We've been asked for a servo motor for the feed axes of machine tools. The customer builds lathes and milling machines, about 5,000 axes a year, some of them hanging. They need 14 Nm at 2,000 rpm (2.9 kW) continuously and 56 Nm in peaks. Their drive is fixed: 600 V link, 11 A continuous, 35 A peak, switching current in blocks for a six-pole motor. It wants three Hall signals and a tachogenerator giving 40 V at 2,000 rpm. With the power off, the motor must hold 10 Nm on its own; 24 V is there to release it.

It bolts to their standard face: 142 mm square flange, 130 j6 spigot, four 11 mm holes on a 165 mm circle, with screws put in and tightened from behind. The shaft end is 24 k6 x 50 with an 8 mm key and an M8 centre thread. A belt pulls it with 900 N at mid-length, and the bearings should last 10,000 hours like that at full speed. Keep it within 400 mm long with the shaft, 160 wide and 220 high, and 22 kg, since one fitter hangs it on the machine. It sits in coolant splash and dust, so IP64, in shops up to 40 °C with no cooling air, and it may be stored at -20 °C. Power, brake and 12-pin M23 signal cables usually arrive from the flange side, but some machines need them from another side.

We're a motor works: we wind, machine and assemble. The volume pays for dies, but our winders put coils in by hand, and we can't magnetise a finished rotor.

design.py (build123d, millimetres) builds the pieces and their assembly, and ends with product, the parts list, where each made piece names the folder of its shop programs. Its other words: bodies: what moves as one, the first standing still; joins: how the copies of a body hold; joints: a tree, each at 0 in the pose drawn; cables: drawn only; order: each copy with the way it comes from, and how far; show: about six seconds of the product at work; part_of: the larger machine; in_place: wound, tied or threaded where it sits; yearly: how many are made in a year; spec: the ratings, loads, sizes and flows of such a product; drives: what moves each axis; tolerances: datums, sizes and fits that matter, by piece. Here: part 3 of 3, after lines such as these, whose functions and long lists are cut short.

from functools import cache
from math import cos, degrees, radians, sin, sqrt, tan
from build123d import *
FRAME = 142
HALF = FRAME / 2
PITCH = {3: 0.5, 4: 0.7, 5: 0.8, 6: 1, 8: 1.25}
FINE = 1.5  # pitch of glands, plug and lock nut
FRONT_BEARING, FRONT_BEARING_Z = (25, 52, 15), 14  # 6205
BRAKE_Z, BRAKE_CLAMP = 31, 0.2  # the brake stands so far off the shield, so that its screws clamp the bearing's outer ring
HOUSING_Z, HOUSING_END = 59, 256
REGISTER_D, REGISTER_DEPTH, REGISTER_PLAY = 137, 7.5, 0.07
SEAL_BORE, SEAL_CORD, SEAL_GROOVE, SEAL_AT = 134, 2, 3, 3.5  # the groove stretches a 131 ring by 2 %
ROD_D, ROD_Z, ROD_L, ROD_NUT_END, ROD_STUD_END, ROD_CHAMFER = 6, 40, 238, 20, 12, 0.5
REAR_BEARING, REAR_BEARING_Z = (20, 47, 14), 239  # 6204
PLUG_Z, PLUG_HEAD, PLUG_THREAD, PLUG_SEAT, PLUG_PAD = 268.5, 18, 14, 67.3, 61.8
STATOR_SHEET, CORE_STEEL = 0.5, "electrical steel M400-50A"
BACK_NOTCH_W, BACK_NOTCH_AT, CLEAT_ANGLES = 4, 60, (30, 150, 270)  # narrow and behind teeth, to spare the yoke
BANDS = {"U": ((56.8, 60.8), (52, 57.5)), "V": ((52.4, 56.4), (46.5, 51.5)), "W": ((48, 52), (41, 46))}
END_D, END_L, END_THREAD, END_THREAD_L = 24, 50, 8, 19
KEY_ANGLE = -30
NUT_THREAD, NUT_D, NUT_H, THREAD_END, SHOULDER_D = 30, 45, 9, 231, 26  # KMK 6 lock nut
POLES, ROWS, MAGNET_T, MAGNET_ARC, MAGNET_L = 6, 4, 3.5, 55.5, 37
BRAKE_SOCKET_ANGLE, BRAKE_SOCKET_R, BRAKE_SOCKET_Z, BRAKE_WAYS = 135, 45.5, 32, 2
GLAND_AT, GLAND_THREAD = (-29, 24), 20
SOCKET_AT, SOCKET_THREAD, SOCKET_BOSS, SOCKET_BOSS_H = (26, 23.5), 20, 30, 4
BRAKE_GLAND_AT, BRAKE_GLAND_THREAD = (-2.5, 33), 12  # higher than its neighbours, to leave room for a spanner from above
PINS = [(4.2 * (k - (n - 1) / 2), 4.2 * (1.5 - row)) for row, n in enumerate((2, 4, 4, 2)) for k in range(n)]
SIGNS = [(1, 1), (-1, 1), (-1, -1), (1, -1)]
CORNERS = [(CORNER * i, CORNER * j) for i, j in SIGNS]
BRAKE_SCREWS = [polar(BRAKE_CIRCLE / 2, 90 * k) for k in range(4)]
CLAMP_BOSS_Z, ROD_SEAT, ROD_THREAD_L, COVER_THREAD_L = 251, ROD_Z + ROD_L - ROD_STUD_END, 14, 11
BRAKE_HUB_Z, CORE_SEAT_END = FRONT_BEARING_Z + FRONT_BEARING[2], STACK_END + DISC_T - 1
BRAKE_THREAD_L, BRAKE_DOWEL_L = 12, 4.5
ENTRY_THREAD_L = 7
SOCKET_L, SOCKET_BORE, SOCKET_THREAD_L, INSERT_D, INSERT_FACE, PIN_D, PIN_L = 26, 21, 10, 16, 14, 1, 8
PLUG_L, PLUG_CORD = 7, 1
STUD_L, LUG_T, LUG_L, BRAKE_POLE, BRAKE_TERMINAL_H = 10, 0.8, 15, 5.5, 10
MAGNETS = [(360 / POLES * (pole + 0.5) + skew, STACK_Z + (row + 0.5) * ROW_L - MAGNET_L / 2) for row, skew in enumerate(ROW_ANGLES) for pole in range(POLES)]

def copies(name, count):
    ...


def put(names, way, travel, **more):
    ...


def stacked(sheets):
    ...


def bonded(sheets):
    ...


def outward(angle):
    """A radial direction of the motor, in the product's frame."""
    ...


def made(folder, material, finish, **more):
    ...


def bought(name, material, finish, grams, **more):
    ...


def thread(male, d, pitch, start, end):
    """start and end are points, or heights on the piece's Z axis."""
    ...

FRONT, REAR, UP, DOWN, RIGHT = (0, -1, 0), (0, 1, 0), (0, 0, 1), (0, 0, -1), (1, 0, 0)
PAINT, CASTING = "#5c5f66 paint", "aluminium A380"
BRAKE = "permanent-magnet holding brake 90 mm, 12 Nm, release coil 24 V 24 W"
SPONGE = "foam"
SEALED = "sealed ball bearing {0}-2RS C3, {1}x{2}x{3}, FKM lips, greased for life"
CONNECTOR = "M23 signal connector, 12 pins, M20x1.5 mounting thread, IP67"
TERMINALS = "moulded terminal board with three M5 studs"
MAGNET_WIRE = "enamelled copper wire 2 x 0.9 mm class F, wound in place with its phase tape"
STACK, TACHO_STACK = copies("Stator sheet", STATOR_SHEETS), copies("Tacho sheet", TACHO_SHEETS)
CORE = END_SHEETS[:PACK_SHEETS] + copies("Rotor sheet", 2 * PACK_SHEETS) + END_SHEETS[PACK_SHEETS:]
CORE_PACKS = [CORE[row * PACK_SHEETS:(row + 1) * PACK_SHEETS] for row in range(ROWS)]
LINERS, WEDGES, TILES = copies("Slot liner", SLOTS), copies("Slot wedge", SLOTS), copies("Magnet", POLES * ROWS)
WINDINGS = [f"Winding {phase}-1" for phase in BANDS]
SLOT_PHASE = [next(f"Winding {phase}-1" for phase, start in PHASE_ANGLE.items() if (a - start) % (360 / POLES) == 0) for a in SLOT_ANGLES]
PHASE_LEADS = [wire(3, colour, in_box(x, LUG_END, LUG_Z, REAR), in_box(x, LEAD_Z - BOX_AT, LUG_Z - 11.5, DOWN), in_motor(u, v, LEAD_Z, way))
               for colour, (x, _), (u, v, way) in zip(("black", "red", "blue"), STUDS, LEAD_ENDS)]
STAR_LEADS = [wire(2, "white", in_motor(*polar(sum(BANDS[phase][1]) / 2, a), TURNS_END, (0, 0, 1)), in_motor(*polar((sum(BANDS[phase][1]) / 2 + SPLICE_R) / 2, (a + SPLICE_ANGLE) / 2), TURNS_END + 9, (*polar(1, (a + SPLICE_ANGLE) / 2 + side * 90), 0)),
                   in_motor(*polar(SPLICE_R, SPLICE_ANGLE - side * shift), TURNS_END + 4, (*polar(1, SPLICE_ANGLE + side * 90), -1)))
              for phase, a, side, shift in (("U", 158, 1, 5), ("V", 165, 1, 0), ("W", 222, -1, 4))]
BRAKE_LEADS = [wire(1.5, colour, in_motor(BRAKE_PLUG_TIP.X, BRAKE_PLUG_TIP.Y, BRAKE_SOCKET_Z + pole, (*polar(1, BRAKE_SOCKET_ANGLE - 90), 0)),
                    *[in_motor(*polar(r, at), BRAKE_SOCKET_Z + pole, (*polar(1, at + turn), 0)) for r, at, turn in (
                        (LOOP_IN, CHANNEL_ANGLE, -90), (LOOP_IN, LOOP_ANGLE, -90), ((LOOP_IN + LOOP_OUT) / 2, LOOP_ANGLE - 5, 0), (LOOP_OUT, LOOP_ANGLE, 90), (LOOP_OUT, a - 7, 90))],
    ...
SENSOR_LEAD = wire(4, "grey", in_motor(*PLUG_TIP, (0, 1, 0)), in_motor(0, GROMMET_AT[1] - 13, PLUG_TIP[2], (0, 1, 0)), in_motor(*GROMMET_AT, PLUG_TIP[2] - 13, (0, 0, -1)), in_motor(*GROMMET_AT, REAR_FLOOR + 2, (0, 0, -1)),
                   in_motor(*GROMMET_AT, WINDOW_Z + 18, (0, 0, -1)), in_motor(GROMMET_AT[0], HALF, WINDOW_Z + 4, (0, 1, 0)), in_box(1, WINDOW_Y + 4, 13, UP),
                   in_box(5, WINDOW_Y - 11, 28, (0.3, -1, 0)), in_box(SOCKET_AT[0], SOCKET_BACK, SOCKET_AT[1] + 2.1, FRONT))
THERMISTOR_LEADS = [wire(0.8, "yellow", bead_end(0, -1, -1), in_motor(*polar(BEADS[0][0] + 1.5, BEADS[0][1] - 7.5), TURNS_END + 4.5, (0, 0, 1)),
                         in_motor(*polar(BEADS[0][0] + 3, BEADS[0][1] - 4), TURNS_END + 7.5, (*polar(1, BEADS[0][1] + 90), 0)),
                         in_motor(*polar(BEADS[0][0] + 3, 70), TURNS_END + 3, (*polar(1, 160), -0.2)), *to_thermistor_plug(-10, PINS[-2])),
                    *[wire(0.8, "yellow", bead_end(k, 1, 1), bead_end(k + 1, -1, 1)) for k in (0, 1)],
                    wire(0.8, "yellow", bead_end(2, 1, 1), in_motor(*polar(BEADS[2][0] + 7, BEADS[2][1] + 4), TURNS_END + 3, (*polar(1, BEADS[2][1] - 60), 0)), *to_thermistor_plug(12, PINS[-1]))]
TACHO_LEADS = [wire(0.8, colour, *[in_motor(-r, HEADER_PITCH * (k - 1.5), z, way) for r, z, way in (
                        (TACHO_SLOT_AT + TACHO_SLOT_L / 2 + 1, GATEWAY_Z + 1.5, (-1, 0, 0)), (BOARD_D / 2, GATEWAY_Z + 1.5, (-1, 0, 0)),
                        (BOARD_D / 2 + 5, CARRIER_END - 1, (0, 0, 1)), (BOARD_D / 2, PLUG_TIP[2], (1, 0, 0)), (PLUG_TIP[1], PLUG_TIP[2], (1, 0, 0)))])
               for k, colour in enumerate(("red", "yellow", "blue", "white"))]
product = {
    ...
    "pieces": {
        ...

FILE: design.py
        "Rear shield": made("rear_shield", CASTING, PAINT, threads=[thread(False, ROD_D, PITCH[ROD_D], (x, y, ROD_SEAT), (x, y, ROD_SEAT + ROD_THREAD_L)) for x, y in CORNERS]),
        "Rear cover": made("rear_cover", CASTING, PAINT),
        "Terminal box": made("terminal_box", CASTING, PAINT),
        "Lid": made("lid", CASTING, PAINT),
        "Cover gasket": made("cover_gasket", SPONGE, "dark grey rubber"),
        "Box gasket": made("box_gasket", SPONGE, "black rubber"),
        "Lid gasket": made("lid_gasket", SPONGE, "dark grey rubber"),
        "Tie rod": made("tie_rod", "bolt steel 23MnB4", "blackened steel", threads=[thread(True, ROD_D, PITCH[ROD_D], *ends) for ends in ((0, ROD_NUT_END), (ROD_L - ROD_STUD_END, ROD_L))]),
        "Rating plate": made("rating_plate", "aluminium 5052-H32", "aluminium"),
        "Stator sheet": made("stator_sheet", CORE_STEEL, "steel"),
        "Cleat": made("cleat", "steel DC01", "steel", set=True),
        "Slot liner": made("slot_liner", "PPSU", "white plastic"),
        "Slot wedge": made("slot_wedge", "PPSU", "white plastic"),
        **{f"Winding {phase}": bought(MAGNET_WIRE, "copper", "copper", 540) for phase in BANDS},  # 48 m of double wire each
        "Thermistor": bought("PTC winding thermistor 145 C, DIN 44082 triple set", "PA6", "yellow plastic", 0.2),
        "Star splice": bought("crimp splice 2.5 to 6 mm2 for enamelled wire, in a class F sleeve", "copper", "blue plastic", 1),
        "Shaft": made("shaft", "steel C45", "steel", threads=[thread(True, NUT_THREAD, FINE, CORE_SEAT_END + 3, THREAD_END)]),
        "End key": bought("parallel key DIN 6885 A 8x7x40", "steel C45", "steel", 17),
        "Brake key": bought("parallel key DIN 6885 A 8x7x20", "steel C45", "steel", 8),
        "Core key": bought("parallel key DIN 6885 A 10x8x140", "steel C45", "steel", 86),
        "Hub ring": made("hub_ring", "alloy steel 42CrMo4", "steel"),
        "Index pin": bought("spring pin ISO 8752 3x6", "spring steel", "blackened steel", 0.2),
        "Rotor sheet": made("rotor_sheet", "steel DC01", "steel"),
        "End rotor sheet": made("end_rotor_sheet", "steel DC01", "steel"),
        "Balancing disc": made("balancing_disc", "aluminium 5052-H32", "aluminium"),
        "Magnet": bought("Sm2Co17 arc magnet R37.5 x 3.5 x 37, 55.5 deg, Br 1.08 T", "samarium cobalt", "nickel", 38),
        "Bandage": bought("glass-fibre banding tape 0.2 mm, two layers wound in place", "fabric", "#c9b56b plastic", 26),  # cures hard with its resin
        "Lock nut": bought("lock nut KMK 6 with locking insert, M30x1.5", "steel C45", "steel", 50, threads=[thread(False, NUT_THREAD, FINE, 0, NUT_H)]),
        "Front bearing inner": bought(SEALED.format(6205, *FRONT_BEARING), "bearing steel 100Cr6", "steel", 40),
        "Front bearing outer": bought(SEALED.format(6205, *FRONT_BEARING), "bearing steel 100Cr6", "steel", 88),
        "Rear bearing inner": bought(SEALED.format(6204, *REAR_BEARING), "bearing steel 100Cr6", "steel", 33),
        "Rear bearing outer": bought(SEALED.format(6204, *REAR_BEARING), "bearing steel 100Cr6", "steel", 73),
        "Wave washer": bought("bearing preload wave washer 46x39x0.7, 3.5 high", "spring steel", "blackened steel", 2.7, flexible=True),
        "Brake magnet": bought(BRAKE, "mild steel S235", "zinc steel", 680, threads=[thread(False, 5, PITCH[5], (x, y, BRAKE_Z), (x, y, BRAKE_Z + BRAKE_THREAD_L)) for x, y in BRAKE_SCREWS]),
        "Brake socket": bought(BRAKE, "PBT-GF30", "black plastic", 0.5),
        "Brake plug": bought("Molex DuraClik ISL plug 560123, 2 ways, latched, 125 C", "PBT-GF30", "white plastic", 0.4),
        "Brake armature": bought("armature with hub for the 90 mm holding brake, bore 28 H7", "mild steel S235", "steel", 340),
        "Brake shim": bought("shim ring DIN 988 25x35x0.5", "spring steel", "steel", 1.8),
        "Tacho carrier": made("tacho_carrier", CASTING, "aluminium"),
        "Tacho sheet": made("tacho_sheet", CORE_STEEL, "steel"),
        "Tacho winding": bought("enamelled copper wire 0.2 mm, wound in place", "copper", "copper", 40),
        "Tacho hub": made("tacho_hub", "free-cutting steel 11SMnPb30", "blackened steel"),
        "Tacho magnet": bought("bonded Sm2Co17 ring magnet 40x32x10, D-bore, 6 poles, radial, Br 0.6 T, -0.035 %/K", "samarium cobalt", "black plastic", 28),
        "Hall magnet": bought("ring magnet 40x28x3, D-bore, 6 poles, axial", "ferrite", "black plastic", 9),

        "Hall board": made("hall_board", "FR4", "green plastic"),
        "Board header": bought("Molex DuraClik header 502352-0900, 9 pins, 125 C", "PPS-GF40", "white plastic", 1.4),
        "Board plug": bought("Molex DuraClik ISL plug 560123, 9 ways, latched, 125 C", "PBT-GF30", "white plastic", 1.2),
        "Tacho header": bought("Molex DuraClik header 502352-0400, 4 pins, 125 C", "PPS-GF40", "white plastic", 0.8),
        "Tacho plug": bought("Molex DuraClik ISL plug 560123, 4 ways, latched, 125 C", "PBT-GF30", "white plastic", 0.6),
        "Grommet": bought("slit oblong silicone grommet 24 x 8 x 5, for a 4 mm lead", "silicone", "black rubber", 1.6),
        "Window grommet": bought("oblong silicone grommet 45 x 24 x 6", "silicone", "black rubber", 1.6),
        "Terminal board": bought(TERMINALS, "bakelite", "black plastic", 14),
        "Terminal stud": bought(TERMINALS, "brass C360", "brass", 4, threads=[thread(True, 5, PITCH[5], 0, STUD_L)]),
        "Ring lug": bought("ring lug M5, 2.5 mm2", "copper", "tin", 1.4),
        "Brake terminal": bought("terminal block, 2 poles, 6 A, with 30 V varistor, 125 C", "bakelite", "black plastic", 6),
        # the O-rings that come with glands and connector are left undrawn
        "Power gland": bought("brass cable gland M20x1.5, IP68", "brass C360", "nickel", 45, threads=[thread(True, GLAND_THREAD, FINE, 0, -ENTRY_THREAD_L)]),
        "Power gland seal": bought("brass cable gland M20x1.5, IP68", "rubber NBR", "#4a2620 rubber", 1),
        "Brake gland": bought("brass cable gland M12x1.5, IP68", "brass C360", "nickel", 20, threads=[thread(True, BRAKE_GLAND_THREAD, FINE, 0, -ENTRY_THREAD_L)]),
        "Brake gland seal": bought("brass cable gland M12x1.5, IP68", "silicone", "orange rubber", 0.5),
        "Signal socket": bought(CONNECTOR, "zinc", "zinc steel", 55, threads=[thread(True, SOCKET_THREAD, FINE, 0, -SOCKET_THREAD_L)]),
        "Signal insert": bought(CONNECTOR, "PBT-GF30", "black plastic", 9),
        "Signal pin": bought(CONNECTOR, "brass C360", "gold", 0.25),
        "Signal plug": bought("keyed rear crimp housing for the M23 connector, 10 ways, 125 C", "PBT-GF30", "black plastic", 2.5),
        "Thermistor plug": bought("rear crimp housing for the M23 connector, 2 ways, 125 C", "PBT-GF30", "black plastic", 0.5),
        "Side plug": bought("slotted screw plug M14x1.5", "brass C360", PAINT, 15, threads=[thread(True, PLUG_THREAD, FINE, 0, -PLUG_L)]),
        "Drive rivet": bought("round-head grooved drive pin ISO 8746 2x4", "stainless steel 304", "stainless steel", 0.2),
        "O-ring": {"bought": "ORING 131x2", "material": "rubber FKM"},
        "Creep ring": {"bought": "ORING 46.5x1.5", "material": "rubber FKM"},
        "Side seal": {"bought": "ORING 14x1", "material": "rubber FKM"},
        "Seal ring": bought("copper sealing ring DIN 7603 A 5x9", "copper", "copper", 0.4),
        "Dowel": {"bought": "ISO2338 4x10"},
        "Tie washer": bought("plain washer ISO 7092 6, 300 HV", "steel C45", PAINT, 0.8),
        "Tie nut": {"bought": "ISO4032 M6", "finish": PAINT},
        "Cover screw": {"bought": "ISO7045 M5x14", "finish": PAINT},
        "Lid screw": {"bought": "ISO7045 M4x16", "finish": PAINT},
        "Brake screw": {"bought": "ISO4762 M5x30"},
        "Clamp screw": {"bought": "ISO4762 M4x12"},
        "Clamp washer": {"bought": "ISO7089 M4"},
        "Hub screw": {"bought": "ISO4762 M6x25"},
        "Hub washer": {"bought": "ISO7089 M6"},
        "Board screw": {"bought": "ISO7045 M3x8"},
        "Box screw": {"bought": "ISO4762 M5x14"},
        "Terminal screw": {"bought": "ISO4762 M4x12"},
        "Terminal nut": {"bought": "ISO4032 M5", "finish": "brass"},
        "Earth screw": {"bought": "ISO7045 M5x10"},
        "Earth washer": {"bought": "ISO7089 M5"},
        "Brake terminal screw": {"bought": "ISO7045 M3x10"},
        **{f"{place} spring washer": {"bought": f"DIN137 M{d}"} for place, d in (("Clamp", 4), ("Hub", 6), ("Box", 5), ("Terminal", 5), ("Earth", 5))},
    },
    "bodies": {
        "frame": ["Housing-1"],
        "rotor": ["Shaft-1", "End key-1", "Brake key-1", "Core key-1", "Hub ring-1", "Index pin-1", *copies("Balancing disc", 2), *CORE, *TILES, "Bandage-1", "Lock nut-1",
                  "Front bearing inner-1", "Rear bearing inner-1", "Brake armature-1", "Brake shim-1", "Tacho hub-1", "Tacho magnet-1", "Hall magnet-1", "Hub washer-1", "Hub spring washer-1", "Hub screw-1"],
    },
    "joins": [
        # the stack is shrunk into the warmed housing
        *[[sheet, "Housing-1", "press"] for sheet in STACK],
        *[[cleat, STACK[0], "glue"] for cleat in copies("Cleat", 3)],
        *[[liner, other, "glue"] for liner, coils in zip(LINERS, SLOT_PHASE) for other in (coils, STACK[0])],
        *[[wedge, coils, "glue"] for wedge, coils in zip(WEDGES, SLOT_PHASE)],
        *[[bead, coils, "glue"] for bead, coils in zip(copies("Thermistor", 3), WINDINGS)], ["Star splice-1", "Winding V-1", "glue"],
        # the rotor's four packs and the tachogenerator's are glued, pressed to length and cured before they are fitted
        *[join for pack in [*CORE_PACKS, TACHO_STACK] for join in bonded(pack)],
        *[[sheet, "Shaft-1", "press"] for sheet in CORE],
        *[[tile, CORE_PACKS[k // POLES][1], "glue"] for k, tile in enumerate(TILES)],
        ["Bandage-1", TILES[0], "glue"],
        *[[f"{name} key-1", "Shaft-1", "press"] for name in ("End", "Brake", "Core")],
        *[[name, "Shaft-1", "press"] for name in ("Hub ring-1", "Front bearing inner-1", "Brake armature-1", "Rear bearing inner-1", "Index pin-1", "Tacho hub-1")],
        ["Dowel-3", "Brake magnet-1", "press"], ["Creep ring-1", "Rear bearing outer-1", "press"],
        *[[name, "Housing-1", "press"] for name in copies("Dowel", 2) + copies("Drive rivet", 2)],
        *[[sheet, "Tacho carrier-1", "glue"] for sheet in TACHO_STACK],
        ["Tacho winding-1", TACHO_STACK[0], "glue"], ["Tacho magnet-1", "Tacho hub-1", "glue"], ["Hall magnet-1", "Tacho hub-1", "glue"],
        # each plug is held by its contacts and its latch
        ["Brake plug-1", "Brake socket-1", "press"], ["Signal plug-1", "Signal pin-1", "press"], ["Thermistor plug-1", f"Signal pin-{len(PINS)}", "press"],
        *[join for name in ("Board", "Tacho") for join in ([f"{name} header-1", "Hall board-1", "solder"], [f"{name} plug-1", f"{name} header-1", "press"])],
    ],
    "joints": [{"name": "shaft", "type": "hinge", "on": "frame", "moves": "rotor", "at": [0, FRONT_BEARING_Z, HALF], "axis": [0, 1, 0]}],
    # 2 x 102 turns x 0.7 T x 0.148 m x 0.077 m = 1.63 Nm/A: 14 Nm at 8.6 A, 56 Nm at 35 A; 341 V at 2,000 rpm
    "drives": [{"joint": "shaft", "by": ["Winding W-1", TILES[0]], "rated": 14, "peak": 56, "speed": 2000 * 6, "brake": True}],
    # The drive, its fuses, current limit and stop circuit stand in the machine's cabinet; their cables end in the terminal box.
    # Power: three phases from a 600 V link, 11 A, 35 A peak: large gland, studs U V W and earth screw, three 2.5 mm2 leads, winding, star splice.
    # Earth: its own screw in the housing, on the bare face within the box; from there through masked faces, stops and screws to box, shields, cover and lid.
    # Brake: 24 V, 1 A from the drive's brake output: small gland, two-pole terminal with varistor, two leads in the housing's top groove, plug at the brake.
    # Sensors: 15 V, 60 mA at most from the drive: signal connector, plug, nine-core lead, plug, Hall board (supply, three Hall signals), four leads to the tachogenerator.
    # Thermistors: one a phase, in series, through their own plug to two pins of the signal connector and the drive's PTC input.
    "cables": [*PHASE_LEADS, *STAR_LEADS, *BRAKE_LEADS, SENSOR_LEAD, *THERMISTOR_LEADS, *TACHO_LEADS],
    "order": [
        # the coils are wound on formers and drawn into the slots
        {"group": "stator", "steps": [
            *stacked(STACK),
            *[put(cleat, outward(a), 12) for cleat, a in zip(copies("Cleat", 3), CLEAT_ANGLES)],
            put(LINERS, REAR, 165),
            *[{"put": [coils], "in_place": "wound"} for coils in WINDINGS],
            put(WEDGES, FRONT, 190),
            put(copies("Thermistor", 3), REAR, 10),
            put("Star splice-1", REAR, 10)]},
        *[{"group": f"pack {row + 1}", "steps": stacked(pack)} for row, pack in enumerate(CORE_PACKS)],
        {"group": "brake", "steps": [{"put": ["Brake magnet-1", "Brake socket-1"]}, put("Dowel-3", FRONT, 10), put("Brake plug-1", outward(BRAKE_SOCKET_ANGLE - 90), 10)]},
        # the hub ring is laid in the open shield, and bearing and brake shut it in; the whole is then pressed onto the shaft by that ring, so that the balls take no force
        {"group": "front end", "steps": [
            {"put": ["Front shield-1"]},
            put("Hub ring-1", REAR, 70),
            put(["Front bearing inner-1", "Front bearing outer-1"], REAR, 70),
            put("@brake", REAR, 50),
            put(copies("Seal ring", 4), FRONT, 20),
            put(copies("Brake screw", 4), FRONT, 50),
            put("O-ring-1", REAR, 15)]},
        {"group": "rotor", "steps": [
            {"put": ["Shaft-1"]},
            put("Core key-1", outward(KEY_ANGLE), 15),
            put("Index pin-1", outward(KEY_ANGLE), 10),
            *[put(name, REAR, 220) for name in ("Balancing disc-1", *[f"@pack {row + 1}" for row in range(ROWS)], "Balancing disc-2")],
            put("Lock nut-1", REAR, 65),
            *[put(tile, outward(a + KEY_ANGLE), 15) for tile, (a, _) in zip(TILES, MAGNETS)],
            {"put": ["Bandage-1"], "in_place": "wound"},
            put("Brake key-1", outward(KEY_ANGLE), 15),
            put("Brake armature-1", FRONT, 115),
            put("Brake shim-1", FRONT, 85),
            put("@front end", FRONT, 125),
            put(["Rear bearing inner-1", "Rear bearing outer-1"], REAR, 45),
            put("End key-1", outward(KEY_ANGLE), 15)]},
        {"group": "tacho stator", "steps": [*stacked(TACHO_STACK), {"put": ["Tacho winding-1"], "in_place": "wound"}]},
        {"group": "feedback", "steps": [{"put": ["Tacho carrier-1"]}, put("@tacho stator", REAR, 30)]},
        {"group": "tacho rotor", "steps": [{"put": ["Tacho hub-1"]}, put("Tacho magnet-1", FRONT, 25), put("Hall magnet-1", REAR, 10)]},
        {"group": "board", "steps": [{"put": ["Hall board-1"]}, put(["Board header-1", "Tacho header-1"], REAR, 10)]},
        {"group": "side plug", "steps": [{"put": ["Side plug-1"]}, put("Side seal-1", (-1, 0, 0), 10)]},
        {"group": "rear shield", "steps": [{"put": ["Rear shield-1"]}, put("O-ring-2", FRONT, 25), put("Wave washer-1", FRONT, 25), put("Creep ring-1", FRONT, 15),
                                           put(copies("Tie rod", 4), FRONT, 30)]},
        {"group": "housing", "steps": [
            {"put": ["Housing-1"]},
            put("@stator", FRONT, 200),
            # the front register and the dowels' holes are cut now, with the winding covered; then the brake's leads are drawn through their groove
            put("Dowel-1", FRONT, 30), put("Dowel-2", REAR, 15)]},
        # the motor is built up on its rotor: the nest holds the flange, with an anvil under the shaft's front end; guides hold the housing off the magnets as it comes down
        {"put": ["@rotor"]},
        put("@housing", REAR, 250),
        put("@rear shield", REAR, 230),
        *[{"put": [copy], "path": [[0, -12, 0], [-25 * i, 0, 25 * j]]} for name in ("Tie washer", "Tie nut") for copy, (i, j) in zip(copies(name, 4), SIGNS)],
        put("Grommet-1", REAR, 50),
        put("@feedback", REAR, 50), put(copies("Clamp washer", 3), REAR, 45), put(copies("Clamp spring washer", 3), REAR, 45), put(copies("Clamp screw", 3), REAR, 55),
        put("@tacho rotor", REAR, 50), put("Hub washer-1", REAR, 20), put("Hub spring washer-1", REAR, 20), put("Hub screw-1", REAR, 45),
        put("@board", REAR, 20), put(copies("Board screw", 3), REAR, 25),
        {"put": ["Board plug-1"], "path": [[0, 0, 8], [0, 20, 0]]}, {"put": ["Tacho plug-1"], "path": [[8, 0, 0], [0, 20, 0]]},
        put("Window grommet-1", UP, 15), put(["Terminal board-1", *copies("Terminal stud", 3)], UP, 10), put(copies("Terminal screw", 2), UP, 25),
        put(copies("Ring lug", 3), UP, 20), put(copies("Terminal spring washer", 3), UP, 20), put(copies("Terminal nut", 3), UP, 20),
        put("Earth washer-1", UP, 20), put("Earth spring washer-1", UP, 20), put("Earth screw-1", UP, 30), put("Brake terminal-1", UP, 20), put("Brake terminal screw-1", UP, 30),
        put("Box gasket-1", UP, 25), put("Terminal box-1", UP, 25), put(copies("Box spring washer", 4), UP, 45), put(copies("Box screw", 4), UP, 60),
        put(["Power gland-1", "Power gland seal-1"], FRONT, 20), put(["Brake gland-1", "Brake gland seal-1"], FRONT, 20),
        put(["Signal socket-1", "Signal insert-1", *copies("Signal pin", len(PINS))], FRONT, 25),
        *[{"put": [plug], "path": [[0, 8, 0], [0, 0, 35]]} for plug in ("Thermistor plug-1", "Signal plug-1")],
        put("Lid gasket-1", UP, 10), put("Lid-1", UP, 15), put(copies("Lid screw", 4), UP, 25),
        put("Cover gasket-1", REAR, 10), put("Rear cover-1", REAR, 15), put(copies("Cover screw", 4), REAR, 25),
        put("@side plug", RIGHT, 20), put("Rating plate-1", RIGHT, 10), put(copies("Drive rivet", 2), RIGHT, 10),
    ],
    # the registers centre the rotor in the stator
    "tolerances": {"Housing": {"features": [{"at": [0, REGISTER_D / 2, z], "size": "H7"} for z in (HOUSING_Z + SEAL_AT, HOUSING_END - SEAL_AT)]}},
    "show": [{"move": {"shaft": 180}, "seconds": 1.2}, {"move": {"shaft": 1080}, "seconds": 2.4, "steady": True}, {"move": {"shaft": 720}, "seconds": 1.2}, {"move": {"shaft": 0}, "seconds": 1.6}],
    "spec": {"size": [FRAME, 360, 198.5], "grams": 20000, "mates": [["Front shield-1", "PCD 165"]], "volts": 600, "watts": 2900, "ip": 64,
             "loads": [{"on": "Shaft-1", "newtons": 900, "way": [0, 0, -1], "at": [0, -END_L / 2, HALF]}, {"joint": "shaft", "newton_metres": 56}]},
}
